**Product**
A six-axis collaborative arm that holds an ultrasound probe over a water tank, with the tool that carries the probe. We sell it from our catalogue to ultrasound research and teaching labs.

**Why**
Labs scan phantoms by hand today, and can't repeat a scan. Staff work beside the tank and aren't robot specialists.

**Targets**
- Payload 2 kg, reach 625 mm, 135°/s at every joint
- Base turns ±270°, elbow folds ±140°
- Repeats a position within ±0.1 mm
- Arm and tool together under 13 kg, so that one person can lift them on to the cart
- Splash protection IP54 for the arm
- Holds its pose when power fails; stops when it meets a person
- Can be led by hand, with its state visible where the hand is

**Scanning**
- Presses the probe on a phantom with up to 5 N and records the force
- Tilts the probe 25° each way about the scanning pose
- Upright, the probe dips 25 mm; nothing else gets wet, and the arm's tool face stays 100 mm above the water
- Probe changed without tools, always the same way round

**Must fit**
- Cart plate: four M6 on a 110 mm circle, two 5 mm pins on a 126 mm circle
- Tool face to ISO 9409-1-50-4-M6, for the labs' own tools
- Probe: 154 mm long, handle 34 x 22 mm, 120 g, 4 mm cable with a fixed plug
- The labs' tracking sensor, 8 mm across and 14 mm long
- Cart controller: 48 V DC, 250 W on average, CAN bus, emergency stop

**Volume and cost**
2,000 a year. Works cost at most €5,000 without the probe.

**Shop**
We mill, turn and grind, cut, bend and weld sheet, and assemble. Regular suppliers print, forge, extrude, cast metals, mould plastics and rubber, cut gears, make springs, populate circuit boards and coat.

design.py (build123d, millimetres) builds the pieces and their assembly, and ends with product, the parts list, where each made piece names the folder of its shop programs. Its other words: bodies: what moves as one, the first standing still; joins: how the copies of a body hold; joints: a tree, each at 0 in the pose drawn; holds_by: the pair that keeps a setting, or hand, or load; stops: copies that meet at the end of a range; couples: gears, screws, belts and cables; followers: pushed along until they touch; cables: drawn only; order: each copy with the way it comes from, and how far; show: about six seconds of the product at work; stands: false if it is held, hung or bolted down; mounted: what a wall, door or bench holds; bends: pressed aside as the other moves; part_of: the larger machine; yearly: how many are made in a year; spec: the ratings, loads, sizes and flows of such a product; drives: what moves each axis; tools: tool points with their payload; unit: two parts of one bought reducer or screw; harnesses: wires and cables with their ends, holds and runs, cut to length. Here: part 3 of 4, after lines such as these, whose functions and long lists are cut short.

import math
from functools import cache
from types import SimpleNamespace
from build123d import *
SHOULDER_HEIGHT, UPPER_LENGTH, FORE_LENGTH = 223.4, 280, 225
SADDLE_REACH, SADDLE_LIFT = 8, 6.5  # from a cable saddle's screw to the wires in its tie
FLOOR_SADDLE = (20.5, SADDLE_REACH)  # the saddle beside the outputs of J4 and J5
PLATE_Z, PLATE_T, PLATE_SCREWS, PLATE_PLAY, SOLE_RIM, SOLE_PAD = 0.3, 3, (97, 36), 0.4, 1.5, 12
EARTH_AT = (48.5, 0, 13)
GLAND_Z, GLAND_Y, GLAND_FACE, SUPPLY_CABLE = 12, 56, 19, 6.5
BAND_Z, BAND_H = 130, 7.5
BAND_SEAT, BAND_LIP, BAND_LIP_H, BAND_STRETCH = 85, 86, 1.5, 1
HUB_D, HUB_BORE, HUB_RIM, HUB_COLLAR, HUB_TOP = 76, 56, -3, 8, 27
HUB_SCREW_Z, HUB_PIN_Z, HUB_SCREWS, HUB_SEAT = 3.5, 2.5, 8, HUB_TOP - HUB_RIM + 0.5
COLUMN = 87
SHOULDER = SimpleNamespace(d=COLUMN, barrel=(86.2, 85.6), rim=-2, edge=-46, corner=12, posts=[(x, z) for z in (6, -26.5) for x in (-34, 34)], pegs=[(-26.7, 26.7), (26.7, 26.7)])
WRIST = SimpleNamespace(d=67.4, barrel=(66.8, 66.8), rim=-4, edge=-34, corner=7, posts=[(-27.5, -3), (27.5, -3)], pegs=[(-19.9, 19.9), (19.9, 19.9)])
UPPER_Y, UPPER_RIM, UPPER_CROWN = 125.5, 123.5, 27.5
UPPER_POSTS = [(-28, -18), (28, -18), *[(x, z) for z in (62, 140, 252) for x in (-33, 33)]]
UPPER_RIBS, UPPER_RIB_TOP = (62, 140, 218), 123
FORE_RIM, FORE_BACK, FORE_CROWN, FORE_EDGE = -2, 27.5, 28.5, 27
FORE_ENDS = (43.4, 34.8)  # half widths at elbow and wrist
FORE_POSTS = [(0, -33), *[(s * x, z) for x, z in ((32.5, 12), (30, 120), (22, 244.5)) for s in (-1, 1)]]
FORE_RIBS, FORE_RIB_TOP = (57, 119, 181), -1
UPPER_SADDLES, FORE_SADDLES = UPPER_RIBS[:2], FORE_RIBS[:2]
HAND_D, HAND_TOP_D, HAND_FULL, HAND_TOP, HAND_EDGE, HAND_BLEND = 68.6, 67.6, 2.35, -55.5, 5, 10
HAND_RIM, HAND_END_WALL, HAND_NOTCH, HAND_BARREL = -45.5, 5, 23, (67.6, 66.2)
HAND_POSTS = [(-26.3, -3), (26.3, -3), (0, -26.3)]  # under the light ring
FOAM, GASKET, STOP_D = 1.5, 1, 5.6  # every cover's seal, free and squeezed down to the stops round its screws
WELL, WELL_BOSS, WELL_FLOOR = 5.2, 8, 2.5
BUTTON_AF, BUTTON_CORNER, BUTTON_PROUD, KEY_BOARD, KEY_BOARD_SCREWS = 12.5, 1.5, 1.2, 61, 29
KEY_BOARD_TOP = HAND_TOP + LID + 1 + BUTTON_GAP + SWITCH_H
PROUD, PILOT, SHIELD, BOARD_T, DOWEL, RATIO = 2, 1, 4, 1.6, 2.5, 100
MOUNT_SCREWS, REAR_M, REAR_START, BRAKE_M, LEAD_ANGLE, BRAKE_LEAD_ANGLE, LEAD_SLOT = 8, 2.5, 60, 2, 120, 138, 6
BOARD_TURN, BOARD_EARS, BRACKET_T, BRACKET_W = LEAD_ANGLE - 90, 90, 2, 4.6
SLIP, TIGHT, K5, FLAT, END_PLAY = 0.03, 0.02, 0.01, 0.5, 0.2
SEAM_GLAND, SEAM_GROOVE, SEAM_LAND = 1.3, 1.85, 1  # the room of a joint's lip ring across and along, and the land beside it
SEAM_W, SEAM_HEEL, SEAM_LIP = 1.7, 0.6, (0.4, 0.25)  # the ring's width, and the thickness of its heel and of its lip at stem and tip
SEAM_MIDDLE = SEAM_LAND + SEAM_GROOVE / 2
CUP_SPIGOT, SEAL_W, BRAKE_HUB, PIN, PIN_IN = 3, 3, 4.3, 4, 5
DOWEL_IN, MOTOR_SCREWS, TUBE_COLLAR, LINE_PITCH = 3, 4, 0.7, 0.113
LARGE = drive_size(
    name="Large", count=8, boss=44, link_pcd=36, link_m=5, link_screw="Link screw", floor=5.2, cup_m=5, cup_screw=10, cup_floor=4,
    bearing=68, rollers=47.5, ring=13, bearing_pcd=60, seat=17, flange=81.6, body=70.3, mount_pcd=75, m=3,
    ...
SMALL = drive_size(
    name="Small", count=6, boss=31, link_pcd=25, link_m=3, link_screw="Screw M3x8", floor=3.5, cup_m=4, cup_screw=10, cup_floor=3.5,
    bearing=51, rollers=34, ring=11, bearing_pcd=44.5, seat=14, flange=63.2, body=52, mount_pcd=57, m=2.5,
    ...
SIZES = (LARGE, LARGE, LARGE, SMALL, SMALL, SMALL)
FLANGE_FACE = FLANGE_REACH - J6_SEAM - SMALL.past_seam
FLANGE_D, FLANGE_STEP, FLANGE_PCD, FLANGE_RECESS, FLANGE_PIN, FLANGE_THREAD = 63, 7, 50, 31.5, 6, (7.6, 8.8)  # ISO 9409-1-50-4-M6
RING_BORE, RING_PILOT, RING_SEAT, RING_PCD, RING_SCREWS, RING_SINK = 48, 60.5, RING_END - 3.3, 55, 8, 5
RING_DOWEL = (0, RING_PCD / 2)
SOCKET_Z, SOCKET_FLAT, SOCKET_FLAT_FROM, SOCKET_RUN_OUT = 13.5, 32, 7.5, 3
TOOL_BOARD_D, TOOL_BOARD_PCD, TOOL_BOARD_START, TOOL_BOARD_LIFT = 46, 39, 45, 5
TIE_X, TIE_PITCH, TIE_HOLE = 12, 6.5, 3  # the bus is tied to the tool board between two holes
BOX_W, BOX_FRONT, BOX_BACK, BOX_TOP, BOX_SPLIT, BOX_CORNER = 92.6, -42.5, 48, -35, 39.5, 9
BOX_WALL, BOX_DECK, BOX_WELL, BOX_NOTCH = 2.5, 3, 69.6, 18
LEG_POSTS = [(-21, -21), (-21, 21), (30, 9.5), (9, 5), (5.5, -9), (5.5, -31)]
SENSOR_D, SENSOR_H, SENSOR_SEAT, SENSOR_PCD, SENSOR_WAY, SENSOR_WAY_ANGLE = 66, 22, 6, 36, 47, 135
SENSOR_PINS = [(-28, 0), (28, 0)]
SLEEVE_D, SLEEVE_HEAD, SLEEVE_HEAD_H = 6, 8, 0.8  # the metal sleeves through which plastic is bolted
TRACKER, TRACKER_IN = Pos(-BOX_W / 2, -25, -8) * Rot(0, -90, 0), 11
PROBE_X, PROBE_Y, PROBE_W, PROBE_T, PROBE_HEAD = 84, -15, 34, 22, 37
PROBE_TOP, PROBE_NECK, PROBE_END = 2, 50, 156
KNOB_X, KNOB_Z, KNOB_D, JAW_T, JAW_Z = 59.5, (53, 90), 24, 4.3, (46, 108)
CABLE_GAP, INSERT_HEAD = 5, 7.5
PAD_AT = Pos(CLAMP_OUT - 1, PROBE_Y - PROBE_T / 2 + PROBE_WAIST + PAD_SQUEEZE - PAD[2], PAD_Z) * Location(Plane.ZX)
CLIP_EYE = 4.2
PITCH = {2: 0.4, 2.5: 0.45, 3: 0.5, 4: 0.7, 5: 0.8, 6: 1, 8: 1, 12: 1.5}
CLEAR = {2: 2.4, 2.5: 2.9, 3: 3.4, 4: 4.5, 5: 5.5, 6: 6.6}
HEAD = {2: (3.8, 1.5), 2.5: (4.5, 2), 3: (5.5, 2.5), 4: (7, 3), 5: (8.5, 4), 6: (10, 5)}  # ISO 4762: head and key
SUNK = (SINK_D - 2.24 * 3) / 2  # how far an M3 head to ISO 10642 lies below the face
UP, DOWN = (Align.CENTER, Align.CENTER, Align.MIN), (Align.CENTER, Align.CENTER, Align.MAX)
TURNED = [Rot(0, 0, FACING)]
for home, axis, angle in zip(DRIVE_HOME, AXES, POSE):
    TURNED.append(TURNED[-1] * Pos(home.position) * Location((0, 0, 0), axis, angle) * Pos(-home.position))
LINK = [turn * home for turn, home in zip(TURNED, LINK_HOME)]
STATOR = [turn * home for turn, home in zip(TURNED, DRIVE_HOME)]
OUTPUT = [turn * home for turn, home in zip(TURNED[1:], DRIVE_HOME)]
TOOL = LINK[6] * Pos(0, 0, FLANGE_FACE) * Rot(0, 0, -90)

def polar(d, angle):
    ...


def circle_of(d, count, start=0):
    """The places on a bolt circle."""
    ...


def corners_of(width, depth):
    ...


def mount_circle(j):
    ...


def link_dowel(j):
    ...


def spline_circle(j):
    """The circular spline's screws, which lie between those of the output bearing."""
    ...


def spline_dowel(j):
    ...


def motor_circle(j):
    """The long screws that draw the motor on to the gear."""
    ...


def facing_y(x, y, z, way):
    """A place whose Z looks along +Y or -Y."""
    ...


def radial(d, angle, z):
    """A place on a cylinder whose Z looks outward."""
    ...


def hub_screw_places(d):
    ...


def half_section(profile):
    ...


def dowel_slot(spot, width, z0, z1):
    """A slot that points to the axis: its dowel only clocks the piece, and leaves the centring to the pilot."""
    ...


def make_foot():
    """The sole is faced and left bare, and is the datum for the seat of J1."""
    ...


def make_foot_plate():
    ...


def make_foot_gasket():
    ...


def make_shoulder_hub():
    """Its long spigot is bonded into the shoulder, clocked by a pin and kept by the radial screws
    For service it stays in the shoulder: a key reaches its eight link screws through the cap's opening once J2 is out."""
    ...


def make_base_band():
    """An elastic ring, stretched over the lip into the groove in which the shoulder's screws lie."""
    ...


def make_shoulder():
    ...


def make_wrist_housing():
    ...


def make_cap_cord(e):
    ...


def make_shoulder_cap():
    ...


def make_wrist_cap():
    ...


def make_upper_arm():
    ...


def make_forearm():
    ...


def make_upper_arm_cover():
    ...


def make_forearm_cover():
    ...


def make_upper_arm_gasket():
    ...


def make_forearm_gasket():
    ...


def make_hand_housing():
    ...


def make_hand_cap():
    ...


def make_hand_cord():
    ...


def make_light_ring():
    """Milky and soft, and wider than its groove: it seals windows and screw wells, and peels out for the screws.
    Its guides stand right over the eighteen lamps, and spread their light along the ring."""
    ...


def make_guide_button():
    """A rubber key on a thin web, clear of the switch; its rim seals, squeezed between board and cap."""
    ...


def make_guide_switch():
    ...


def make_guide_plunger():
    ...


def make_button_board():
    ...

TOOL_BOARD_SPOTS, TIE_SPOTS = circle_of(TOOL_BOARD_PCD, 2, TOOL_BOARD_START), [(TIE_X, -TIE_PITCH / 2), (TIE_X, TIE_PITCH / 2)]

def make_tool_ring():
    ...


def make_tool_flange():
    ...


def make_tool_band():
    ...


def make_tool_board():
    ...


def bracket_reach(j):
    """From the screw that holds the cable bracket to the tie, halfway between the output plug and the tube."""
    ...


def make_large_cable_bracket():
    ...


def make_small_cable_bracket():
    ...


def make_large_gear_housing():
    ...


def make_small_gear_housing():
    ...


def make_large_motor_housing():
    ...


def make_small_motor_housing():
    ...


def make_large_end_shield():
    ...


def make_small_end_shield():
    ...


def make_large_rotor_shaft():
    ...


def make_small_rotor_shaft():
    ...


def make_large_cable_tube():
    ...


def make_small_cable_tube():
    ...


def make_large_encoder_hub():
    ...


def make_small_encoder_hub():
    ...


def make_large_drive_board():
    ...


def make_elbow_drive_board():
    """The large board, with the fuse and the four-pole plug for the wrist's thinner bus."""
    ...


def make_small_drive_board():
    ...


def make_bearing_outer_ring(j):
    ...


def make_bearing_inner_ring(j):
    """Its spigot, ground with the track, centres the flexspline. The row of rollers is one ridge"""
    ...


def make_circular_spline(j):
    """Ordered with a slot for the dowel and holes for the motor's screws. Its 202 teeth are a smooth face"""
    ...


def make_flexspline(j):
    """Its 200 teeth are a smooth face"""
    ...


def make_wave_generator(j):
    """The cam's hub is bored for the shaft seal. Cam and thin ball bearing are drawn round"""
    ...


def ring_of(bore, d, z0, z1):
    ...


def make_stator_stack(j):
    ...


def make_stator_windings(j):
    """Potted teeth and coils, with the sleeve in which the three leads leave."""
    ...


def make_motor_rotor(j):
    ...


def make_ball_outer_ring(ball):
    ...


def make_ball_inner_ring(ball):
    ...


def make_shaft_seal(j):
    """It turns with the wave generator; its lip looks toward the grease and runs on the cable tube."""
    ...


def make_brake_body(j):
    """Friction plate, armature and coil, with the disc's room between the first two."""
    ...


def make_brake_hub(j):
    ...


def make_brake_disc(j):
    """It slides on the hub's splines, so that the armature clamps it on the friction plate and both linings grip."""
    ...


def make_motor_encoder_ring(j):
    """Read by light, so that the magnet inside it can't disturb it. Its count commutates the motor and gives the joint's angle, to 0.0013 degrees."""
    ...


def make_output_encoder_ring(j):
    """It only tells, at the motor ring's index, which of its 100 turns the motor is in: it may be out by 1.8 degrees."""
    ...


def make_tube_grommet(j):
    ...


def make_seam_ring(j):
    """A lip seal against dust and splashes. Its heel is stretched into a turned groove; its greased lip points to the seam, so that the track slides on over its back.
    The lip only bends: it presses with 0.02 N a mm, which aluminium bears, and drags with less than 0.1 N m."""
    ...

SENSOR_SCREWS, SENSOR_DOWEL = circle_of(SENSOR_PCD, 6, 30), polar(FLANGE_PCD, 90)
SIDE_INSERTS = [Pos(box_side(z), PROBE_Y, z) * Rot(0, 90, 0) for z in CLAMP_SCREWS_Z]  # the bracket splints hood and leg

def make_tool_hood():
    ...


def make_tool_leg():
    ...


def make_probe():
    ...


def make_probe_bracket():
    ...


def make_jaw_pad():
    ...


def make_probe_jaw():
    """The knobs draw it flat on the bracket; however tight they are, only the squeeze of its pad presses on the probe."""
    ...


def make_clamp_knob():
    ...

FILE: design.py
def make_force_sensor():
    with BuildPart() as sensor:
        revolve(half_section([(0, -3), (FLANGE_RECESS - SLIP, -3, 0.5), (FLANGE_RECESS - SLIP, 0), (SENSOR_D, 0, 0.5), (SENSOR_D, SENSOR_H, 0.5), (0, SENSOR_H)]), Axis.Z)
        with Locations((0, 0, SENSOR_H)):
            with PolarLocations(FLANGE_PCD / 2, 4, 45):
                CounterBoreHole(CLEAR[6] / 2, 5.3, SENSOR_H - SENSOR_SEAT)
            with Locations(*SENSOR_SCREWS):
                Hole(2, 8)
            with Locations(*SENSOR_PINS):
                Hole((PIN + SLIP) / 2, PIN_IN)
        add(dowel_slot(SENSOR_DOWEL, FLANGE_PIN + SLIP, 0, FLANGE_PIN + END_PLAY), mode=Mode.SUBTRACT)
    return sensor.part


def make_tracker():
    with BuildPart() as tracker:
        Cylinder(4, 14, align=UP)
    return tracker.part


# ================================================================ Standard parts
def make_cap_screw(m, length):
    head, key = HEAD[m]
    with BuildPart() as screw:
        revolve(half_section([(0, -length), (m, -length, 0.12 * m), (m, 0), (head, 0), (head, m, 0.1 * m), (0, m)]), Axis.Z)
        with BuildSketch(Plane.XY.offset(m)):
            RegularPolygon(key / 2, 6, major_radius=False)
        extrude(amount=-0.55 * m, mode=Mode.SUBTRACT)
    return screw.part


def make_link_screw():
    """Its captive washer is drawn as part of it"""
    with BuildPart() as screw:
        add(Pos(0, 0, 1) * make_cap_screw(5, 14))
        Cylinder(5, 1, align=UP)
    return screw.part


def make_countersunk_screw(length):
    with BuildPart() as screw:
        revolve(half_section([(0, -length), (3, -length, 0.3), (3, -1.86), (6.72, 0), (0, 0)]), Axis.Z)
        with BuildSketch():
            RegularPolygon(1, 6, major_radius=False)
        extrude(amount=-1.3, mode=Mode.SUBTRACT)
    return screw.part


def make_tapping_screw(d, length):
    with BuildPart() as screw:
        revolve(half_section([(0, -length), (d, -length, 0.25 * d), (d, 0), (1.9 * d, 0), (1.9 * d, 0.75 * d, 0.25 * d), (0, 0.75 * d)]), Axis.Z)
        with Locations(Pos(0, 0, 0.75 * d), Pos(0, 0, 0.75 * d) * Rot(0, 0, 90)):
            Box(d, 0.2 * d, d, mode=Mode.SUBTRACT)
    return screw.part


def make_dowel(d, length):
    with BuildPart() as pin:
        revolve(half_section([(0, 0), (d, 0, 0.1 * d), (d, length, 0.1 * d), (0, length)]), Axis.Z)
    return pin.part


def make_standoff(length, stud):
    with BuildPart() as standoff:
        with BuildSketch():
            RegularPolygon(2, 6, major_radius=False, rotation=30)
        extrude(amount=length)
        Cylinder(REAR_M / 2, stud, align=DOWN)
        with Locations((0, 0, length)):
            Hole(REAR_M / 2, min(6, length - 0.6))
    return standoff.part


def make_insert(length):
    """Knurled brass, set hot; drawn smooth at the size of its hole"""
    return ring_of(4, 5, -length, 0)


def make_headed_insert(length):
    """The jaw bears on its head, so that a knob can't draw it out. Its knurl is drawn smooth"""
    with BuildPart() as insert:
        revolve(half_section([(4, -length), (5, -length, 0.2), (5, -SLEEVE_HEAD_H), (INSERT_HEAD, -SLEEVE_HEAD_H), (INSERT_HEAD, 0), (4, 0)]), Axis.Z)
    return insert.part


def make_bolt_sleeve():
    """A compression limiter: it takes the screw's force past the plastic. Its knurl is drawn smooth"""
    top = BOX_DECK + SLEEVE_HEAD_H
    with BuildPart() as sleeve:
        revolve(half_section([(4.3, 0), (SLEEVE_D, 0, 0.1), (SLEEVE_D, BOX_DECK), (SLEEVE_HEAD, BOX_DECK), (SLEEVE_HEAD, top), (4.3, top)]), Axis.Z)
    return sleeve.part


def make_cable_saddle():
    """A nylon mount: screwed down at the origin, with the bridge for a tie beside it."""
    with BuildPart() as saddle:
        with Locations((3.5, 0)):
            Box(16, 9, 2, align=UP)
        with Locations((SADDLE_REACH, 0, 2)):
            Box(5, 9, 3, align=UP)
            Box(5, 4, 1.6, align=UP, mode=Mode.SUBTRACT)
        Hole(CLEAR[2.5] / 2)
    return saddle.part


def make_cable_clip():
    """The cables pass along X. Its latch is drawn shut, and its foam pad flat"""
    with BuildPart() as clip:
        Box(20, 12, 1.5, align=UP)
        Box(10, 12, 8.5, align=UP)
        fillet(clip.edges().filter_by(Axis.X).group_by(Axis.Z)[-1], 2.5)
        with Locations((0, 0, CLIP_EYE)):
            Box(10, 9.4, 5.4, mode=Mode.SUBTRACT)
    return clip.part


def make_cable_gland():
    with BuildPart() as gland:
        revolve(half_section([(0, -8), (12, -8), (12, 5.5), (16.8, 5.5), (16.8, 16), (12, 22), (0, 22)]), Axis.Z)
        with BuildSketch():
            RegularPolygon(7.5, 6, major_radius=False)
        extrude(amount=3.5)
        Hole(SUPPLY_CABLE / 2)
    return gland.part


def make_tool_socket():
    """M8, eight poles, IEC 61076-2-104."""
    with BuildPart() as socket:
        revolve(half_section([(0, -7), (8, -7, 0.4), (8, 6, 0.4), (5.6, 6), (5.6, 2), (0, 2)]), Axis.Z)
        with BuildSketch():
            RegularPolygon(5, 6, major_radius=False, rotation=30)
        extrude(amount=2)
    return socket.part


def make_socket_cap():
    with BuildPart() as cap:
        revolve(half_section([(8, 0), (10, 0), (10, 2.5), (10.6, 2.8), (10.6, 6.5), (10, 6.8), (10, 11.5), (0, 11.5), (0, 5), (8, 5)]), Axis.Z)
        fillet(cap.edges().sort_by(Axis.Z)[-1], 3)
        with PolarLocations(5.4, 36):
            Cylinder(0.3, 7, align=UP, mode=Mode.SUBTRACT)
    return cap.part


# ================================================================ Copies and their order of assembly
# Screws that clamp metal take threadlocker, those through plastic have a nylon patch instead. A flange sealant closes the pilots of the circular splines
# and the seats of output bearings, drives and tool flange. None of these is listed as a join
# The faces of circular splines and flexsplines go together dry, and their 12.9 screws are tightened to 2 (M3), 4.5 (M4) and 9 N m (M5).
# Without their dowels, friction then holds 245 and 65 N m at the circular splines, and 130 and 43 N m at the flexsplines; a stop by the brake gives 107 and 29.
LINKS = ("foot", "shoulder", "upper arm", "forearm", "wrist 1", "wrist 2", "flange")
PLACES, BODIES, JOINS, ORDER = {}, {name: [] for name in LINKS}, [], []
FLIP = Rot(180, 0, 0)


def point(frame, x=0, y=0, z=0):
    return [round(v, 4) for v in (frame * Pos(x, y, z)).position]


def way(frame, x=0, y=0, z=1):
    return [round(v, 7) for v in ((frame * Pos(x, y, z)).position - frame.position).normalized()]


def put(piece, body, *places):
    """Lists copies of a piece on a body, and gives their names."""
    known = PLACES.setdefault(piece, [])
    names = [f"{piece}-{len(known) + k + 1}" for k in range(len(places))]
    known += places
    BODIES.setdefault(body, []).extend(names)
    return names


def step(names, source, travel=30):
    return {"put": names, "from": source, "travel": travel}


def driven_in(piece, body, places, travel=20):
    """The step in which fasteners go in along their common axis."""
    return step(put(piece, body, *places), way(places[0]), travel)


def group(name, steps, source, travel):
    return [{"group": name, "steps": steps}, step(["@" + name], source, travel)]


def join(first, second, how):
    JOINS.extend([a, second[0], how] for a in first)


def set_in(piece, body, places, host, travel=20, how="press"):
    setting = driven_in(piece, body, places, travel)
    join(setting["put"], [f"{host}-1"], how)
    return setting


def on_circle(frame, spots, z, turn=Location()):
    return [frame * Pos(x, y, z) * turn for x, y in spots]


def fit_drive(k):
    """Builds drive k on the bench and screws it into the link that houses it.
    The encoder hub is pressed on while the rotor shaft's bare front end stands on an anvil, so that no force passes the bearings.
    The round flexspline goes into the circular spline first; the wave generator follows on the finished motor, turned slowly, with a sleeve on the tube to lead its seal."""
    j, fixed, out, joint = SIZES[k], STATOR[k], OUTPUT[k], f"J{k + 1}"
    housing, link, rotor, front, back = LINKS[k], LINKS[k + 1], f"{joint} rotor", way(fixed), way(fixed, z=-1)
    part = lambda name, body, z=0, turn=Location(): put(f"{j.name} {name}", body, (out if body == link else fixed) * Pos(0, 0, z) * turn)
    case, stack, windings, shield, spline, gears, brake = (part(name, housing) for name in ("motor housing", "stator stack", "stator windings", "end shield", "circular spline", "gear housing", "brake body"))
    shaft, magnets, cam, seal = (part(name, rotor) for name in ("rotor shaft", "motor rotor", "wave generator", "shaft seal"))
    brake_hub, disc, encoder_hub, fast_ring = (part(name, rotor) for name in ("brake hub", "brake disc", "encoder hub", "motor encoder ring"))
    steady = part("tube bearing outer ring", rotor, j.tube_ball_front), part("tube bearing inner ring", link, j.tube_ball_front)
    inner, cup, tube, slow_ring = (part(name, link) for name in ("output bearing inner ring", "flexspline", "cable tube", "output encoder ring"))
    seats = (j.wall_back + j.ball[2], j.case_back + PILOT)
    outers, inners = [part("ball bearing outer ring", housing, z) for z in seats], [part("ball bearing inner ring", rotor, z) for z in seats]
    rear, frame = circle_of(j.rear_pcd, 3, REAR_START), fixed * Pos(0, 0, j.board_z) * Rot(0, 0, BOARD_TURN) * FLIP
    grommets, board = [part("tube grommet", link), part("tube grommet", link, j.tube_back, FLIP)], put(f"{BOARDS[k]} drive board", housing, frame)
    link_pin, cup_pins = put("Dowel", link, out * Pos(*link_dowel(j), -DOWEL_IN)), put("Dowel", link, *on_circle(out, circle_of(j.cup_dowels, 2), -j.ring - DOWEL_IN))
    seat_pin, spline_pin = (put("Dowel", housing, fixed * Pos(*spot, z - DOWEL_IN)) for spot, z in ((polar(j.mount_pcd, 0), -j.seat), (spline_dowel(j), j.spline_front)))
    standoffs = driven_in(f"{j.name} standoff", housing, on_circle(fixed, rear, j.shield_back, FLIP))
    ears = on_circle(frame, circle_of(j.rear_pcd, 3, BOARD_EARS), BOARD_T)
    bracket = put(f"{j.name} cable bracket", housing, ears[0] * Location(Plane((0, 0), x_dir=bracket_reach(j))))
    motor = [
        {"put": case}, step(outers[0] + inners[0], back), step(stack + windings, back, 40),
        *group(f"{joint} shaft", [{"put": shaft}, step(magnets, back, 50)], back, 50),
        *group(f"{joint} shield", [{"put": shield}, step(outers[1] + inners[1], front)], back, 30),
        standoffs, step(brake + disc + brake_hub, back),
        driven_in("Screw M2x12", housing, on_circle(fixed, circle_of(j.brake_pcd, 3, REAR_START + 30), j.shield_back - 8, FLIP)),
        step(encoder_hub, back), *group(f"{joint} generator", [{"put": cam}, step(seal, front)], front, 30)]
    steps = [
        {"put": gears}, step(spline_pin, back), step(spline, back),
        driven_in("Screw M3x10", housing, on_circle(fixed, spline_circle(j), j.spline_head), 40),
        *group(f"{joint} output", [
            {"put": part("output bearing outer ring", housing) + inner}, step(link_pin, front), step(cup_pins, back), step(cup, back),
            driven_in(f"Screw M{j.cup_m}x{j.cup_screw}", link, on_circle(out, circle_of(j.cup_pcd, j.count, 180 / j.count), -j.ring - j.cup_floor, FLIP), 40),
            step(tube, back, 50), step(grommets[0], front)], front, 110),
        driven_in(f"Screw M{j.m}x12", housing, on_circle(fixed, circle_of(j.bearing_pcd, j.count, 180 / j.count), j.bearing_head)),
        *group(f"{joint} motor", motor, back, 70),
        driven_in(f"Screw M{REAR_M}x{j.motor_screw}", housing, on_circle(fixed, motor_circle(j), j.shield_back, FLIP), 70),
        step(steady[0] + steady[1], back), step(fast_ring, back), step(slow_ring, back), step(board, back),
        step(bracket, back), driven_in("Screw M2.5x8", housing, [ears[0] * Pos(0, 0, BRACKET_T)], 30), driven_in("Screw M2.5x6", housing, ears[1:], 30), step(grommets[1], back)]
    ORDER.extend([step(seat_pin, front), *group(f"{joint} drive", steps, front, 130),
                  driven_in(f"Screw M{j.m}x{4 * j.m:g}", housing, on_circle(fixed, mount_circle(j), j.flange_top), 30)])
    if k:
        ORDER.append(step(part("seam ring", housing, j.flange_top - SEAM_MIDDLE, FLIP), front))
    for first, second, how in ((stack, case, "glue"), (magnets, shaft, "glue"), (fast_ring + steady[0], encoder_hub, "glue"), (tube, inner, "press"), (slow_ring + steady[1], tube, "press"),
                               (outers[0], case, "glue"), (outers[1], shield, "glue"), (inners[0] + inners[1] + encoder_hub, shaft, "press"), (cam + brake_hub, shaft, "glue"), (seal, cam, "press"),
                               (grommets[0] + grommets[1], tube, "press"), (link_pin + cup_pins, inner, "press"), (spline_pin, gears, "press"), (seat_pin, [CASTINGS[k] + "-1"], "press")):
        join(first, second, how)
    return SimpleNamespace(stack=stack[0], windings=windings[0], magnets=magnets[0], cam=cam[0], cup=cup[0], brake=brake[0], board=board[0], last=grommets[1][0], bracket=bracket[0],
                           standoffs=standoffs["put"], frame=frame)


def link_screws(k):
    j = SIZES[k]
    return driven_in(j.link_screw, LINKS[k + 1], on_circle(OUTPUT[k], circle_of(j.link_pcd, j.count), j.floor), 80)


def fit_link(k, piece, place):
    """Bolts a piece to the output of drive k."""
    ORDER.extend([step(put(piece, LINKS[k + 1], place), way(OUTPUT[k])), link_screws(k)])


def corded(k, name):
    """The steps in which a cap gets its seal."""
    cap, cord = (put(f"{name} {kind}", LINKS[k], LINK[k]) for kind in ("cap", "cord"))
    join(cord, cap, "glue")
    return [{"put": cap}, {"put": cord, "in_place": "poured"}]


def cover_screws(k, posts, rim, side):
    return driven_in("Screw M2.5x8", LINKS[k], [LINK[k] * facing_y(x, rim + side * (GASKET + WELL_FLOOR), z, side) for x, z in posts], 40)


def fit_cap(k, name, e):
    ORDER.extend([*group(f"{name.lower()} cap", corded(k, name), way(LINK[k], 0, -1, 0), 50), cover_screws(k, e.posts, e.rim, -1)])


def fit_cover(k, posts, rim, side):
    """A self-adhesive gasket on the casting's rim, and the cover over it."""
    name, out = CASTINGS[k], way(LINK[k], 0, side, 0)
    seal = put(f"{name} gasket", LINKS[k], LINK[k] * Pos(0, rim + (side - 1) * FOAM / 2, 0) * Location(Plane.ZX))
    join(seal, [f"{name}-1"], "glue")
    ORDER.extend([step(seal, out, 90), step(put(f"{name} cover", LINKS[k], LINK[k]), out, 50), cover_screws(k, posts, rim, side)])


def fit_saddles(k, places, along):
    """Screws saddles into link k. Gives their ties, and the last screw."""
    saddles, screws = driven_in("Cable saddle", LINKS[k], places, 40), driven_in("Screw M2.5x6", LINKS[k], [at * Pos(0, 0, 2) for at in places], 40)
    ORDER.extend([saddles, screws])
    return [{"tie": name, "at": point(at, SADDLE_REACH, 0, SADDLE_LIFT), "along": along} for name, at in zip(saddles["put"], places)], screws["put"][-1]


def rib_saddles(k, top, ribs, side):
    return fit_saddles(k, [LINK[k] * facing_y(0, top, z, side) for z in ribs], way(LINK[k]))


def floor_saddle(k):
    return fit_saddles(k, [OUTPUT[k - 1] * Pos(*FLOOR_SADDLE, SMALL.floor) * Rot(0, 0, -90)], way(OUTPUT[k - 1], 1, 0, 0))


CASTINGS = ("Foot", "Shoulder", "Upper arm", "Forearm", "Wrist housing", "Hand housing")
BOARDS = ("Large", "Large", "Elbow", "Small", "Small", "Small")
ORDER.append({"put": put("Foot", "foot", LINK[0])})
ORDER.append(driven_in("Cable gland", "foot", [facing_y(0, GLAND_Y, GLAND_Z, 1)]))
DRIVES = [fit_drive(0)]
ORDER.append(driven_in("Earth screw", "foot", [Pos(EARTH_AT) * FLIP]))
ORDER += group("shoulder hub", [{"put": put("Shoulder hub", "shoulder", OUTPUT[0])}, step(put("Large seam ring", "shoulder", OUTPUT[0] * Pos(0, 0, HUB_RIM - SEAM_MIDDLE)), [0, 0, -1]),
                                set_in("Pin", "shoulder", [OUTPUT[0] * radial(HUB_D - 2 * PIN_IN, 0, HUB_PIN_Z)], "Shoulder hub")], [0, 0, 1], 30)
ORDER += [link_screws(0), step(put("Shoulder", "shoulder", LINK[1]), [0, 0, 1], 40)]
join(["Shoulder-1"], ["Shoulder hub-1"], "glue")
ORDER += [driven_in("Hub screw", "shoulder", [OUTPUT[0] * at]) for at in hub_screw_places(BAND_SEAT - 2 * SUNK)]

ORDER.append({"put": put("Base band", "shoulder", TURNED[1] * Pos(0, 0, BAND_Z)), "in_place": "opened"})
DRIVES.append(fit_drive(1))
fit_link(1, "Upper arm", LINK[2])
SADDLES = {2: rib_saddles(2, UPPER_RIB_TOP, UPPER_SADDLES, 1)}
DRIVES.append(fit_drive(2))
fit_link(2, "Forearm", LINK[3])
SADDLES[3] = rib_saddles(3, FORE_RIB_TOP, FORE_SADDLES, -1)
DRIVES.append(fit_drive(3))
fit_link(3, "Wrist housing", LINK[4])
SADDLES[4] = floor_saddle(4)
DRIVES.append(fit_drive(4))
fit_link(4, "Hand housing", LINK[5])
SADDLES[5] = floor_saddle(5)
DRIVES.append(fit_drive(5))

ORDER += group("tool ring", [{"put": put("Tool ring", "flange", LINK[6])},
                             step(put("Tool band", "flange", LINK[6] * Pos(0, 0, -SMALL.past_seam)), way(LINK[6], z=-1))], way(LINK[6]), 30)
SOCKET = LINK[6] * radial(2 * SOCKET_FLAT, 180, SOCKET_Z)
ORDER += [
    link_screws(5),
    driven_in("Short standoff", "flange", on_circle(LINK[6], TOOL_BOARD_SPOTS, SMALL.floor), 30),
    driven_in("Tool board", "flange", [LINK[6] * Pos(0, 0, SMALL.floor + TOOL_BOARD_LIFT)], 30),
    driven_in("Screw M2.5x5", "flange", on_circle(LINK[6], TOOL_BOARD_SPOTS, SMALL.floor + TOOL_BOARD_LIFT + BOARD_T)),
    driven_in("Tool socket", "flange", [SOCKET]),
    set_in("Dowel", "flange", on_circle(LINK[6], [RING_DOWEL], RING_SEAT - DOWEL_IN), "Tool ring"),
    driven_in("Tool flange", "flange", [LINK[6]]),
    driven_in("Screw M3x10", "flange", on_circle(LINK[6], circle_of(RING_PCD, RING_SCREWS, 180 / RING_SCREWS), FLANGE_FACE - RING_SINK))]

TOP = LINK[5] * facing_y(0, HAND_TOP, 0, -1)
KEYS = TOP * Pos(0, 0, HAND_TOP - KEY_BOARD_TOP - BOARD_T)
SWITCH = KEYS * Pos(0, 0, BOARD_T)
ORDER += group("hand cap", [
    *corded(5, "Hand"),
    step(put("Guide button", "button", SWITCH), way(TOP, z=-1), 90),
    *group("key board", [{"put": put("Button board", "wrist 2", KEYS)}, step(put("Guide switch", "wrist 2", SWITCH) + put("Guide plunger", "plunger", SWITCH), way(KEYS))], way(TOP, z=-1), 90),
    driven_in("Board screw", "wrist 2", on_circle(KEYS, circle_of(KEY_BOARD_SCREWS, 2), 0, FLIP), 90)], way(TOP), 90)
ORDER += [driven_in("Screw M2x8", "wrist 2", [LINK[5] * facing_y(x, HAND_RIM - GASKET - 2, z, -1) for x, z in HAND_POSTS]), driven_in("Light ring", "wrist 2", [TOP])]
fit_cap(4, "Wrist", WRIST)
fit_cover(3, FORE_POSTS, FORE_RIM, -1)
fit_cover(2, UPPER_POSTS, UPPER_RIM, 1)
fit_cap(1, "Shoulder", SHOULDER)
ORDER += group("foot plate", [{"put": put("Foot plate", "foot", Pos(0, 0, PLATE_Z))}, driven_in("Foot gasket", "foot", [Pos(0, 0, PLATE_Z + PLATE_T)])], [0, 0, -1], 30)
ORDER.append(driven_in("Plate screw", "foot", on_circle(LINK[0], corners_of(*PLATE_SCREWS), PLATE_Z + SUNK, FLIP)))

SIDE = [TOOL * place for place in SIDE_INSERTS]
DECK = on_circle(TOOL, SENSOR_SCREWS, SENSOR_H)
JAW = [TOOL * facing_y(KNOB_X, PROBE_Y - PROBE_T / 2, z, -1) for z in KNOB_Z]
ON_SLEEVE = Pos(0, 0, BOX_DECK + SLEEVE_HEAD_H)
ORDER += [
    driven_in("Flange pin", "flange", on_circle(TOOL, [SENSOR_DOWEL], -FLANGE_PIN)),  # m6 in the flange's H7, and shut in by the sensor
    *group("force sensor", [{"put": put("Force sensor", "flange", TOOL)},
                            set_in("Pin", "flange", on_circle(TOOL, SENSOR_PINS, SENSOR_H - PIN_IN), "Force sensor", how="glue")], way(TOOL), 30),
    driven_in("Screw M6x12", "flange", on_circle(TOOL, circle_of(FLANGE_PCD, 4, 45), SENSOR_SEAT), 30),
    driven_in("Tool hood", "flange", [TOOL], 70),
    set_in("Bolt sleeve", "flange", DECK, "Tool hood", 30),
    driven_in("Screw M4x10", "flange", [at * ON_SLEEVE for at in DECK], 30),
    driven_in("Socket cap", "flange", [SOCKET * Pos(0, 0, 2)]),
    driven_in("Tracker", "flange", [TOOL * TRACKER * Pos(0, 0, -TRACKER_IN)]),
    driven_in("Tool leg", "flange", [TOOL]),
    driven_in("Leg screw", "flange", on_circle(TOOL, LEG_POSTS, BOX_SPLIT + BOX_WALL), 85),
    set_in("Insert", "flange", SIDE[:2], "Tool hood"), set_in("Insert", "flange", SIDE[2:], "Tool leg"),
    step(put("Probe bracket", "flange", TOOL), way(SIDE[0])),
    set_in("Long insert", "flange", JAW, "Probe bracket"), set_in("Bolt sleeve", "flange", SIDE, "Probe bracket", 40),
    driven_in("Screw M4x10", "flange", [at * ON_SLEEVE for at in SIDE], 40),
    driven_in("Probe", "flange", [TOOL], 140),
    *group("probe jaw", [{"put": put("Probe jaw", "flange", TOOL)}, driven_in("Jaw pad", "flange", [TOOL * PAD_AT])], way(JAW[0]), 30),
    driven_in("Clamp knob", "flange", [at * Pos(0, 0, JAW_T) for at in JAW])]
JOINS += [["Tool band-1", "Tool ring-1", "glue"], ["Light ring-1", "Hand cap-1", "press"], ["Tracker-1", "Tool hood-1", "glue"],
          ["Guide switch-1", "Button board-1", "solder"], ["Foot gasket-1", "Foot plate-1", "glue"], ["Jaw pad-1", "Probe jaw-1", "glue"]]

FORE_LEAN = (FORE_ENDS[0] - FORE_ENDS[1]) / FORE_LENGTH
CLIPS = {4: LINK[4] * Location(Plane((-WRIST.barrel[0] / 2, 45, 0), x_dir=(0, 1, 0), z_dir=(-1, 0, 0))),
         3: LINK[3] * Rot(0, math.degrees(math.asin(FORE_LEAN)), 0) * Pos(FORE_EDGE - FORE_ENDS[0] + 0.18, FORE_BACK - FORE_EDGE) * radial(2 * FORE_EDGE, 165, 125),
         2: LINK[2] * Pos(0, UPPER_Y) * radial(COLUMN, 192, 45),
         1: LINK[1] * radial(COLUMN, 150, -68)}
for k, place in CLIPS.items():
    ORDER.append(driven_in("Cable clip", LINKS[k], [place]))
    join(ORDER[-1]["put"], [CASTINGS[k] + "-1"], "glue")
SPARE_CLIP = LINK[3] * Pos(-38.9, -16.5, 30) * Rot(0, 2, 0) * radial(0, 209, 0)
ORDER.append(set_in("Cable clip", LINKS[3], [SPARE_CLIP], "Forearm cover", how="glue"))

# ================================================================ Wiring
# 48 V rail: from the controller's 600 W supply and its slow 10 A fuse, by the base cable to J1 and on from board to board.
# With every drive at rated torque and speed, which lasts a second or two, the base cable carries 12.5 A and the six buses 9.2, 5.8, 2.3, 1.7, 1 and 0.3 A.
# The controller slows any move that would draw over 12.5 A, over 3 A beyond the elbow, or over 250 W (5.2 A) on average. Each wire is listed with the most that it carries for long.
# Up to the elbow each pole has two wires and two contacts, which bear the controller's fuse. The elbow's board fuses the thinner rest at 3 A, and each board its brake at 0.5 A.
# The controller's chopper takes the energy of braking.
# The stop button acts in the controller, whose contactor cuts this rail and empties it through the chopper's resistor. A turning motor gives back 35 V at most;
# under 40 V each board's cut-out takes the supply from its gate drivers and brake switch, so the bridges go dead and the six brakes close without firmware.
# CAN runs beside it as a twisted pair, reaches each transceiver through a common-mode choke, and ends in 120 ohms on the tool board.
# Each drive board makes 12 V (gate drivers, 0.2 A) and 3.3 V (controller and both encoder readers, 0.1 A). The arm's controller stores each joint's count of turns.
# At power-up, test pulses find each rotor's pole while its brake is still closed.
# A board's bridge feeds the motor through J3 (4 A and 8 at peak, or 0.7 A and 1.9), its low-side switch the brake through J4 (0.15 A or 0.08 A).
# The board of J6 gives the button board 48 V, 0.17 A at most, from behind its brake's fuse; the tool board gives the tool socket 24 V, 0.5 A, switched and fused.
BUS, FUSED = ["+48V", "GND", "CANH", "CANL"], "+48V_OUT"
TWIN_BUS = ["+48V", "GND", "CANH", "+48V", "GND", "CANL"]
MEAN_AMPS, WRIST_FUSE = (5.2, 5, 3.5, 2.3, 1.7, 1, 0.35), 3  # in the base cable and in each joint's bus
BRAKE_PINS = ["+48V_BRAKE", "BRAKE"]
KEY_PINS = [BRAKE_PINS[0], "GND", "KEY", "LAMP"]
TOOL_PINS = ["RS485_A", "RS485_B", "DI_2", "DI_1", "+24V_TOOL", "DO_2", "DO_1", "GND"]
BUS_COLOURS = ("red", "black", "yellow", "green")


def wires(nets, kinds, amps, first="a", second="b"):
    return [[net, f"{first}.{pin}", f"{second}.{pin}", kind, load] for pin, (net, kind, load) in enumerate(zip(nets, kinds, amps), 1)]


def led(frame, *places):
    return [point(frame, *place) for place in places]


def drive_leads(k):
    """The motor's and the brake's own leads, round the board's flat to their plugs."""
    j, d = SIZES[k], DRIVES[k]
    side = polar(2, BOARD_TURN - BRAKE_LEAD_ANGLE)
    (x, y), root = j.brake_plug, j.board_z - j.brake_back - 3
    return [{"name": f"J{k + 1} motor", "after": d.last,
             "ends": {"a": {"on": d.windings, "by": "lead", "at": point(d.frame, 0, -j.lead, 1 - j.standoff), "out": way(d.frame), "row": way(d.frame, 1, 0, 0), "pitch": 1.4}, "b": {"board": d.board, "ref": "J3", "fitted_in_place": True}},
             "runs": [["a", j.leads[0], *led(d.frame, (0, -j.lead, j.plug_top), (0, (j.motor_plug[1] - j.lead) / 2, j.plug_top + 4)), "b"]],
             "wires": wires("UVW", [f"{j.phase_wire} PTFE {colour}" for colour in ("red", "white", "black")], 3 * [j.amps])},
            {"name": f"J{k + 1} brake", "after": d.last,
             "ends": {"a": {"on": d.brake, "by": "lead", "at": point(d.frame, *(j.brake / 2 * v for v in side), root), "out": way(d.frame, *side, 0), "row": way(d.frame, side[1], -side[0], 0), "pitch": 1},
                      "b": {"board": d.board, "ref": "J4"}},
             "runs": [["a", j.leads[1], *led(d.frame, (x + 2, y - 6.5, 3), (x, y - 3, 11.5)), "b"]],
             "wires": wires(BRAKE_PINS, ("AWG28 PTFE blue", "AWG28 PTFE blue"), (0.15, 0.15))}]


def bus_link(k, onward, ties, after):
    """From the board of drive k through its cable tube to the next board, tied at both sides of the joint.
    CANH and CANL are a twisted pair from plug to plug, one turn in 20 mm. The supply wires lie round it in a slack lay of 80 mm, which opens and closes with the joint."""
    j, d = SIZES[k], DRIVES[k]
    (x, y), last = j.bus_plug, k == len(DRIVES) - 1
    nets, wire = (TWIN_BUS, "AWG22") if BOARDS[k] == "Large" else (BUS, "AWG24")
    kinds = [f"{'twisted pair AWG26' if 'CAN' in net else wire} PTFE flex {BUS_COLOURS[BUS.index(net)]}" for net in nets]
    amps = [0.05 if "CAN" in net else MEAN_AMPS[k + 1] / nets.count(net) for net in nets]
    holds = {"bracket": {"tie": d.bracket, "at": point(d.frame, -x / 2, y / 2, j.bracket + 1.5), "along": way(d.frame, x, -y, 0)}, **dict(zip(("near", "far"), ties))}
    return {"name": f"J{k + 1} bus", "after": after, "holds": holds,
            "ends": {"a": {"board": d.board, "ref": "J2", "keyed": "by length", "fitted_in_place": j is SMALL},
                     "b": {"board": "Tool board-1" if last else DRIVES[k + 1].board, "ref": "J1", "keyed": "by length", "after": after if last else f"@J{k + 2} drive"}},
            "runs": [{"via": ["a", j.leads[2], "bracket", onward[0], point(d.frame, z=j.plug_top - 3), point(STATOR[k], z=1), *onward[1:], "b"], "cover": "twisted"}],
            "wires": wires([f"{FUSED}>{BUS[0]}", *BUS[1:]] if BOARDS[k] == "Elbow" else nets, kinds, amps)}


BY_STANDOFF = DRIVES[1].frame * Rot(0, 0, BOARD_TURN - REAR_START) * Pos(LARGE.rear_pcd / 2 + 2.5, 3)
SHOULDER_TIE = {"tie": DRIVES[1].standoffs[0], "at": point(BY_STANDOFF, z=-7), "along": way(BY_STANDOFF)}
TOOL_TIE = {"tie": "Tool board-1", "at": point(PLACES["Tool board"][0], TIE_X, 0, BOARD_T + 1.5), "along": way(LINK[6], 1, 0, 0)}
SUPPLY_CORES = [("+48V", "red 0.5 mm2", MEAN_AMPS[0] / 2), ("GND", "black 0.5 mm2", MEAN_AMPS[0] / 2)]
CORES = [*SUPPLY_CORES, ("CANH", "yellow 0.14 mm2", 0.05), *SUPPLY_CORES, ("CANL", "green 0.14 mm2", 0.05), ("PE", "green-yellow 0.5 mm2", 0)]
HARNESSES = [
    {"name": "Base cable", "after": "@J1 drive",
     "ends": {"supply": {"by": "open", "at": [0, 200, SUPPLY_CABLE / 2], "out": [0, -1, 0]}, "a": {"by": "strip", "at": [0, GLAND_Y - 12, GLAND_Z], "along": [0, -1, 0]},
              "b": {"board": DRIVES[0].board, "ref": "J1", "keyed": "by length", "fitted_in_place": True},
              "earth": {"on": "Earth screw-1", "by": "ring M3", "at": list(EARTH_AT), "out": [-0.6, 0.8, 0], "row": [0, 0, -1], "after": "Earth screw-1", "fitted_in_place": True}},
     "holds": {"gland": {"by": "Cable gland-1", "at": [0, GLAND_Y + 7, GLAND_Z], "along": [0, 1, 0]}},
     "runs": [["supply", 137.5, "gland", 19, "a", 36, "b"], ["a", 60, "earth"]],
     "cables": [{"kind": "5x0.5 + 2x0.14 screened cable with a twisted pair", "d": SUPPLY_CABLE, "from": "supply", "to": "a", "cores": [[net, str(pin), str(pin), kind, amps] for pin, (net, kind, amps) in enumerate(CORES, 1)]}],
     "wires": [*wires(*zip(*CORES[:6])), ["PE", "a.7", "earth.1", CORES[6][1]], ["PE", "a.8", "earth.1", "grey 0.25 mm2"]]},  # the screen's sleeved drain wire shares the earth's crimp
    *[harness for k in range(6) for harness in drive_leads(k)],
    bus_link(0, [215, *led(LINK[1], (-8, 6, -66), (-25, 10, -36)), "near", 60, *led(BY_STANDOFF, (0.5, 3, 1), (-1.5, 7, 20))], [SHOULDER_TIE], "@J2 drive"),
    bus_link(1, [215, *led(LINK[2], (0, 108, 6), (0, 128, 40)), "near", 78, "far", 135, *led(LINK[2], (3, 134, 215), (0, 144, 250))], *SADDLES[2]),
    bus_link(2, [205, *led(LINK[3], (0, 8, 6), (0, -7, 38)), "near", 62, "far", 100, *led(LINK[3], (3, -13, 175), (0, -22, 199))], *SADDLES[3]),
    bus_link(3, [130, "near", 25], *SADDLES[4]),
    bus_link(4, [130, "near", 31, *led(LINK[5], (0, -30, -28), (-2, -37, -23))], *SADDLES[5]),
    bus_link(5, [130, point(LINK[6], z=8), "near", 30, point(LINK[6], 20, -7, 13)], [TOOL_TIE], "Tool board-1"),
    {"name": "Button lead", "after": "@J6 drive",
     "ends": {"a": {"board": DRIVES[5].board, "ref": "J5"}, "b": {"board": "Button board-1", "ref": "J1"}},
     "runs": [["a", 70, *led(KEYS, (12, -8, -9), (-8, -10, -6), (-16, 4, -4)), "b"]],
     "wires": wires(KEY_PINS, [f"AWG30 PTFE {colour}" for colour in ("red", "black", "white", "blue")], (0.17, 0.17, 0.01, 0.01))},
    {"name": "Tool socket leads", "after": "Tool socket-1",
     "ends": {"a": {"on": "Tool socket-1", "by": "lead", "at": point(SOCKET, z=-7), "out": way(SOCKET, z=-1), "pins": {str(pin): point(SOCKET, *spot, -7) for pin, spot in enumerate([*circle_of(3.4, 7), (0, 0)], 1)}},
              "b": {"board": "Tool board-1", "ref": "J2", "fitted_in_place": True}},
     "runs": [["a", 30, "b"]],
     "wires": wires(TOOL_PINS, [f"AWG28 PTFE {colour}" for colour in ("white", "brown", "green", "yellow", "grey", "pink", "blue", "red")], (0.05, 0.05, 0.01, 0.01, 0.5, 0.25, 0.25, 0.5))}]


def clipped(k, side):
    return [LINKS[k], point(CLIPS[k], 0, side, CLIP_EYE), way(CLIPS[k], 1, 0, 0)]


def elbow_loop(side):
    return [clipped(3, side), ["forearm", [-56 + side, -280 + side, 282], [-0.7, 1, -0.2]], ["upper arm", [-174 + side, -222 + side, 262], [-0.7, 1, -0.1]], clipped(2, side)]


def tool_lead(copy, kind, d, nets, length, start, end):
    """A unit's own cable, as far as it moves with the tool."""
    return {"name": f"{copy[:-2]} lead", "after": copy, "runs": [["a", length, "b"]],
            "ends": {"a": {"on": copy, "by": "lead", "at": point(start), "out": way(start)}, "b": {"by": "open", "body": "flange", "at": point(end), "out": way(end, z=-1)}},
            "cables": [{"kind": kind, "d": d, "from": "a", "to": "b", "cores": [[net, str(pin), str(pin), colour, 0.1] for pin, (net, colour) in enumerate(zip(nets, BUS_COLOURS), 1)]}]}


# The probe tool's own cables hang outside the arm, slide in their clips, and run unbroken to the cart.
# Service loops of 280 (force sensor) and 350 (tracker) cross the wrist, and of 430 the elbow
# While this tool is fitted, the controller keeps to what they allow: from the scanning pose, 45 degrees each way in J4, 30 in J5, and -90 to 60 in J6.
SENSOR_LEAD, PROBE_LEAD = TOOL * Rot(0, 0, SENSOR_WAY_ANGLE), TOOL * Pos(PROBE_X, PROBE_Y, PROBE_TOP)
LEAD_ENDS = SENSOR_LEAD * Pos(SENSOR_WAY, 0, BOX_TOP) * FLIP, TOOL * TRACKER * Pos(0, 0, 16)
HARNESSES += [
    tool_lead("Force sensor-1", "4x0.14 black cable", 4, ("SENSOR_24V", "SENSOR_0V", "SENSOR_A", "SENSOR_B"), 59, SENSOR_LEAD * radial(SENSOR_D, 0, 14), LEAD_ENDS[0]),
    tool_lead("Tracker-1", "4x0.05 white cable", 2, ("COIL_1A", "COIL_1B", "COIL_2A", "COIL_2B"), 13, TOOL * TRACKER * Pos(0, 0, 14 - TRACKER_IN), LEAD_ENDS[1])]
CABLES = [
    {"d": 4, "finish": "black rubber", "through": [
        ["flange", point(LEAD_ENDS[0]), way(LEAD_ENDS[0])], ["flange", [-188, -498, 268], [-0.4, 1, -0.1]], ["wrist 2", [-225, -470, 210], [-1, 0.4, -0.4]], ["wrist 1", [-250, -445, 240], [0.6, 0.1, 1]],
        clipped(4, 2), ["forearm", [-82, -405, 240], [1, 1, 0]], *elbow_loop(2), ["shoulder", [-46, -85, 192], [1, 0, -0.4]], clipped(1, 2),
        ["foot", [25, -56, 100], [1, 0.3, -0.8]], ["foot", [58, -10, 68], [0.3, 1, 0]], ["foot", [105, 80, 80], [0.5, 1, 0]]]},
    {"d": 2, "finish": "white plastic", "through": [
        ["flange", point(LEAD_ENDS[1]), way(LEAD_ENDS[1])], ["flange", [-97, -578, 219], [0.4, 1, -0.4]], ["wrist 1", [-115, -460, 218], [-0.2, 1, -0.1]], ["forearm", [-115, -375, 218], [1, 0.3, 0.6]],
        *elbow_loop(-2), ["shoulder", [-58, -130, 142], [0.5, -0.3, -1]], ["foot", [-8, -110, 20], [0.4, -0.5, -1]]]},
    {"d": 4, "finish": "black rubber", "through": [
        ["flange", point(PROBE_LEAD), way(TOOL, z=-1)], ["flange", point(PROBE_LEAD, 14, 45, -12), way(TOOL, 0.4, 1, 0.1)], ["flange", point(PROBE_LEAD, 70, 150, 14), way(TOOL, 0.5, 1, 0.3)]]}]

# ================================================================ Pieces
WHITE, BLUE = "#eeeae2 paint", "#6683ad paint"
SCREWS = [(2, 8), (2, 12), (2.5, 5), (2.5, 6), (2.5, 8), (2.5, 10), (2.5, 12), (2.5, 40), (2.5, 45), (3, 8), (3, 10), (3, 12), (4, 10), (5, 10), (6, 12)]


def made(material, finish, *names):
    return {name: {"folder": name.lower().replace(" ", "_"), "material": material, "finish": finish} for name in names}


def bought(name, material, finish, grams, *threads):
    return {"bought": name, "material": material, "finish": finish, "grams": grams, **({"threads": list(threads)} if threads else {})}


def thread(m, z0, z1, spot=(0, 0), male=False):
    return {"male": male, "d": m, "pitch": PITCH[m], "from": [*spot, z0], "to": [*spot, z1]}


def standoff(length, stud):
    return bought(f"male-female hexagon standoff M2.5 x {length} + {stud}, 4 across flats, steel", "steel", "nickel", round(0.1 * length + 0.04 * stud, 1),
                  thread(REAR_M, 0, -stud, male=True), thread(REAR_M, length, max(length - 6, 0.6)))


def drive_pieces(j):
    g = j.grams
    rollers = f"bolted crossed roller bearing {j.tube} x {j.bearing} x {j.ring}, with lip seal"  # to order from a bearing maker, not a stock size
    balls, tube_balls = ("thin section ball bearing {} x {} x {}, {}".format(*ball, kind) for ball, kind in ((j.ball, "sealed"), (j.tube_ball, "shielded")))
    pieces = {
        "output bearing outer ring": bought(rollers, "bearing steel", "ground steel", g["outer"]),
        "output bearing inner ring": bought(rollers, "bearing steel", "ground steel", g["inner"], *[thread(j.link_m, 0, -2 * j.link_m, spot) for spot in circle_of(j.link_pcd, j.count)],
                                            *[thread(j.cup_m, -j.ring, j.cup_screw - 2 - j.ring, spot) for spot in circle_of(j.cup_pcd, j.count, 180 / j.count)]),
        "circular spline": bought(j.reducer, "ductile iron", "grey steel", g["spline"], *[thread(3, j.spline_front, j.spline_back, spot) for spot in spline_circle(j)]),
        "flexspline": bought(j.reducer, "alloy steel", "bright steel", g["cup"]),
        "wave generator": bought(j.reducer, "bearing steel", "bright steel", g["cam"]),
        "stator stack": bought(j.motor, "laminated silicon steel", "steel", g["stack"]),
        "stator windings": bought(j.motor, "copper, potted", "copper", g["windings"]),
        "motor rotor": bought(j.motor, "steel ring with neodymium magnets", "nickel", g["rotor"]),
        "ball bearing outer ring": bought(balls, "bearing steel", "ground steel", 0.6 * g["ball"]),
        "ball bearing inner ring": bought(balls, "bearing steel", "ground steel", 0.4 * g["ball"]),
        "tube bearing outer ring": bought(tube_balls, "bearing steel", "ground steel", 0.6 * g["tube_ball"]),
        "tube bearing inner ring": bought(tube_balls, "bearing steel", "ground steel", 0.4 * g["tube_ball"]),
        "shaft seal": bought(f"radial shaft seal {j.tube_ball[0]} x {j.seal} x {SEAL_W}, NBR", "rubber NBR", "black rubber", round(j.seal / 16, 1)),
        "brake body": bought(j.stopper, "mild steel S235", "zinc steel", g["brake"]),
        "brake disc": bought(j.stopper, "steel disc with linings", "black linings", g["disc"]),
        "brake hub": bought(j.stopper, "sintered steel", "grey steel", g["hub"]),
        "motor encoder ring": bought(f"reflective optical code ring {j.rings[1]}, bore {j.rings[0] + 1.5}, {j.lines} lines and index", "aluminium", "aluminium", round(j.rings[1] / 12)),
        "output encoder ring": bought(f"magnetic encoder ring {j.rings[0]}, bore {j.tube}, absolute", "steel ring with neodymium track", "nickel", round(j.rings[0] / 6)),
        "tube grommet": bought(f"cable grommet for a bore of {j.tube - 2}", "rubber NBR", "black rubber", 0.3),
        "seam ring": bought(f"thin section lip seal {j.skirt - 2 * SEAM_GLAND:.0f} x {j.skirt:.1f} x {SEAM_W}, NBR, PTFE-coated", "rubber NBR", "black rubber", 0.5),  # to order from a seal maker
        "standoff": standoff(j.standoff, 9)}
    named = lambda *names: [f"{j.name} {name}" for name in names]
    return {**{f"{j.name} {name}": piece for name, piece in pieces.items()},
            **made("aluminium 6061-T6", "aluminium", *named("motor housing", "end shield")), **made("stainless steel 304", "ground steel", *named("cable tube")),
            **made("steel C45", "zinc steel", *named("gear housing")), **made("steel C45", "blackened steel", *named("rotor shaft", "encoder hub")),
            **made("FR4", "green", *named("drive board")), **made("PA6", "black plastic", *named("cable bracket"))}


PIECES = {
    **made("aluminium A380", WHITE, *CASTINGS),
    **made("ABS", BLUE, "Shoulder cap", "Upper arm cover", "Forearm cover", "Wrist cap", "Hand cap"),
    **made("TPE", "#5f78a3 plastic", "Base band"), **made("ABS", "#5f78a3 plastic", "Tool band"),
    **made("silicone", "#e6eee8 plastic", "Light ring", "Guide button"),
    **made("foam", "#4f668a plastic", "Upper arm gasket", "Forearm gasket", "Foot gasket"), **made("rubber EPDM", "black rubber", "Jaw pad"),
    **made("aluminium 6061-T6", "aluminium", "Shoulder hub"), **made("aluminium 6061-T6", "anodised aluminium", "Tool ring", "Tool flange"),
    **made("aluminium 5052-H32", "aluminium", "Foot plate"), **made("FR4", "green", "Tool board", "Button board", "Elbow drive board"),
    **made("ABS", "#ece6d8 plastic", "Tool hood", "Tool leg"), **made("PA6-GF30", "#8d8d8a plastic", "Probe bracket", "Probe jaw"),
    **drive_pieces(LARGE), **drive_pieces(SMALL),
    **{f"Screw M{m}x{length}": {"bought": f"ISO4762 M{m}x{length} 12.9", "finish": "blackened steel"} for m, length in SCREWS},
    "Earth screw": {"bought": "ISO4762 M3x6"}, "Hub screw": {"bought": "ISO10642 M3x10"}, "Plate screw": {"bought": "ISO10642 M3x8"},
    "Link screw": bought("socket cap screw M5 x 14, 10.9, with captive hardened washer 10 x 1, tightened to 7 N m", "steel", "blackened steel", 4.5, thread(5, 0, -13, male=True)),
    "Board screw": {"bought": "TAPPING 2.2x6"}, "Leg screw": {"bought": "TAPPING 2.9x9.5"},
    "Dowel": {"bought": "ISO2338 2.5x6"}, "Pin": {"bought": "ISO2338 4x8"}, "Flange pin": {"bought": "ISO2338 6x12"},
    "Long insert": bought("headed heat-set insert M4 x 8, head 7.5, knurled", "brass", "brass", 0.7, thread(4, 0, -8)),
    "Insert": {"bought": "INSERT M4x4"}, "Cable gland": {"bought": "GLAND M12", "finish": "black plastic"},
    "Short standoff": standoff(TOOL_BOARD_LIFT, 4),
    **{name: bought("tactile switch 5.2 x 5.2 x 2.5, surface mount, 3 N, 12 V 50 mA", "plastic", "black plastic", grams) for name, grams in (("Guide switch", 0.08), ("Guide plunger", 0.01))},
    **{name: bought(f"polyurethane sealing foam, a bead of 1.5 dispensed on the {name.split()[0].lower()} cap", "foam", "#4f668a plastic", 0.2) for name in ("Shoulder cord", "Wrist cord", "Hand cord")},
    "Bolt sleeve": bought("headed compression limiter M4, 6 x 3, knurled", "brass", "brass", 0.6),
    "Cable clip": bought("self-adhesive cable clip 20 x 12", "PA6", "white plastic", 0.8),
    "Cable saddle": bought("screw-down cable tie mount 16 x 9", "PA6", "white plastic", 0.5),
    "Tool socket": bought("circular connector M8 A, 8 pins, panel, front mount, with leads, 30 V, 1.5 A", "brass", "nickel", 5, thread(8, 0, -7, male=True), thread(8, 2, 6, male=True)),
    "Socket cap": bought("protective cap for M8 connectors", "aluminium", "aluminium", 2, thread(8, 0, 5)),
    "Force sensor": bought("six-axis force sensor 200 N, ISO 9409-1-50 flange", "aluminium", "aluminium", 210, *[thread(4, SENSOR_H, SENSOR_H - 8, spot) for spot in SENSOR_SCREWS]),
    "Tracker": bought("electromagnetic tracking sensor 8 x 14", "plastic", "white plastic", 2),
    "Probe": bought("linear ultrasound probe 7.5 MHz", "plastic", "#242628 plastic", 120),
    "Clamp knob": bought("knurled thumb screw M4 x 12, plastic head 24", "plastic on steel", "#9c9c98 plastic", 5, thread(4, 0, -12, male=True))}


def copies(piece, shape):
    return [place * shape for place in PLACES[piece]]


if __name__ == "__main__":
    assembly = Compound(children=[
        *copies("Foot", make_foot()),  # Foot
        *copies("Foot plate", make_foot_plate()),  # Foot plate
        *copies("Foot gasket", make_foot_gasket()),  # Foot gasket
        *copies("Base band", make_base_band()),  # Base band
        *copies("Shoulder hub", make_shoulder_hub()),  # Shoulder hub
        *copies("Shoulder", make_shoulder()),  # Shoulder
        *copies("Shoulder cap", make_shoulder_cap()),  # Shoulder cap
        *copies("Upper arm", make_upper_arm()),  # Upper arm
        *copies("Upper arm gasket", make_upper_arm_gasket()),  # Upper arm gasket
        *copies("Upper arm cover", make_upper_arm_cover()),  # Upper arm cover
        *copies("Forearm", make_forearm()),  # Forearm
        *copies("Forearm gasket", make_forearm_gasket()),  # Forearm gasket
        *copies("Forearm cover", make_forearm_cover()),  # Forearm cover
        *copies("Wrist housing", make_wrist_housing()),  # Wrist housing
        *copies("Wrist cap", make_wrist_cap()),  # Wrist cap
        *copies("Hand housing", make_hand_housing()),  # Hand housing
        *copies("Hand cap", make_hand_cap()),  # Hand cap
        *copies("Light ring", make_light_ring()),  # Light ring
        *copies("Guide button", make_guide_button()),  # Guide button
        *copies("Button board", make_button_board()),  # Button board
        *copies("Guide switch", make_guide_switch()),  # Guide switch
        *copies("Guide plunger", make_guide_plunger()),  # Guide plunger
        *copies("Tool band", make_tool_band()),  # Tool band
        *copies("Tool ring", make_tool_ring()),  # Tool ring
        *copies("Tool flange", make_tool_flange()),  # Tool flange
        *copies("Tool board", make_tool_board()),  # Tool board
        *copies("Tool socket", make_tool_socket()),  # Tool socket
        *copies("Socket cap", make_socket_cap()),  # Socket cap
        *copies("Force sensor", make_force_sensor()),  # Force sensor
        *copies("Tool hood", make_tool_hood()),  # Tool hood
        *copies("Tool leg", make_tool_leg()),  # Tool leg
        *copies("Tracker", make_tracker()),  # Tracker
        *copies("Probe bracket", make_probe_bracket()),  # Probe bracket
        *copies("Probe jaw", make_probe_jaw()),  # Probe jaw
        *copies("Jaw pad", make_jaw_pad()),  # Jaw pad
        *copies("Probe", make_probe()),  # Probe
        *copies("Clamp knob", make_clamp_knob()),  # Clamp knob
        *copies("Cable gland", make_cable_gland()),  # Cable gland
        *copies("Cable saddle", make_cable_saddle()),  # Cable saddle
        *copies("Cable clip", make_cable_clip()),  # Cable clip
        *copies("Shoulder cord", make_cap_cord(SHOULDER)),  # Shoulder cord
        *copies("Wrist cord", make_cap_cord(WRIST)),  # Wrist cord
        *copies("Hand cord", make_hand_cord()),  # Hand cord
        *copies("Bolt sleeve", make_bolt_sleeve()),  # Bolt sleeve
        *copies("Dowel", make_dowel(DOWEL, 2 * DOWEL_IN)),  # Dowel
        *copies("Pin", make_dowel(PIN, 8)),  # Pin
        *copies("Flange pin", make_dowel(FLANGE_PIN, 12)),  # Flange pin
        *copies("Insert", make_insert(4)),  # Insert
        *copies("Long insert", make_headed_insert(8)),  # Long insert
        *copies("Large gear housing", make_large_gear_housing()),  # Large gear housing
        *copies("Large motor housing", make_large_motor_housing()),  # Large motor housing
        *copies("Large end shield", make_large_end_shield()),  # Large end shield
        *copies("Large rotor shaft", make_large_rotor_shaft()),  # Large rotor shaft
        *copies("Large cable tube", make_large_cable_tube()),  # Large cable tube
        *copies("Large encoder hub", make_large_encoder_hub()),  # Large encoder hub
        *copies("Large cable bracket", make_large_cable_bracket()),  # Large cable bracket
        *copies("Large drive board", make_large_drive_board()),  # Large drive board
        *copies("Elbow drive board", make_elbow_drive_board()),  # Elbow drive board
        *copies("Large output bearing outer ring", make_bearing_outer_ring(LARGE)),  # Large output bearing outer ring
        *copies("Large output bearing inner ring", make_bearing_inner_ring(LARGE)),  # Large output bearing inner ring
        *copies("Large circular spline", make_circular_spline(LARGE)),  # Large circular spline
        *copies("Large flexspline", make_flexspline(LARGE)),  # Large flexspline
        *copies("Large wave generator", make_wave_generator(LARGE)),  # Large wave generator
        *copies("Large stator stack", make_stator_stack(LARGE)),  # Large stator stack
        *copies("Large stator windings", make_stator_windings(LARGE)),  # Large stator windings
        *copies("Large motor rotor", make_motor_rotor(LARGE)),  # Large motor rotor
        *copies("Large ball bearing outer ring", make_ball_outer_ring(LARGE.ball)),  # Large ball bearing outer ring
        *copies("Large ball bearing inner ring", make_ball_inner_ring(LARGE.ball)),  # Large ball bearing inner ring
        *copies("Large tube bearing outer ring", make_ball_outer_ring(LARGE.tube_ball)),  # Large tube bearing outer ring
        *copies("Large tube bearing inner ring", make_ball_inner_ring(LARGE.tube_ball)),  # Large tube bearing inner ring
        *copies("Large shaft seal", make_shaft_seal(LARGE)),  # Large shaft seal
        *copies("Large brake hub", make_brake_hub(LARGE)),  # Large brake hub
        *copies("Large brake body", make_brake_body(LARGE)),  # Large brake body
        *copies("Large brake disc", make_brake_disc(LARGE)),  # Large brake disc

        *copies("Large motor encoder ring", make_motor_encoder_ring(LARGE)),  # Large motor encoder ring
        *copies("Large output encoder ring", make_output_encoder_ring(LARGE)),  # Large output encoder ring
        *copies("Large tube grommet", make_tube_grommet(LARGE)),  # Large tube grommet
        *copies("Large seam ring", make_seam_ring(LARGE)),  # Large seam ring
        *copies("Large standoff", make_standoff(LARGE.standoff, 9)),  # Large standoff
        *copies("Small gear housing", make_small_gear_housing()),  # Small gear housing
        *copies("Small motor housing", make_small_motor_housing()),  # Small motor housing
        *copies("Small end shield", make_small_end_shield()),  # Small end shield
        *copies("Small rotor shaft", make_small_rotor_shaft()),  # Small rotor shaft
        *copies("Small cable tube", make_small_cable_tube()),  # Small cable tube
        *copies("Small encoder hub", make_small_encoder_hub()),  # Small encoder hub
        *copies("Small cable bracket", make_small_cable_bracket()),  # Small cable bracket
        *copies("Small drive board", make_small_drive_board()),  # Small drive board
        *copies("Small output bearing outer ring", make_bearing_outer_ring(SMALL)),  # Small output bearing outer ring
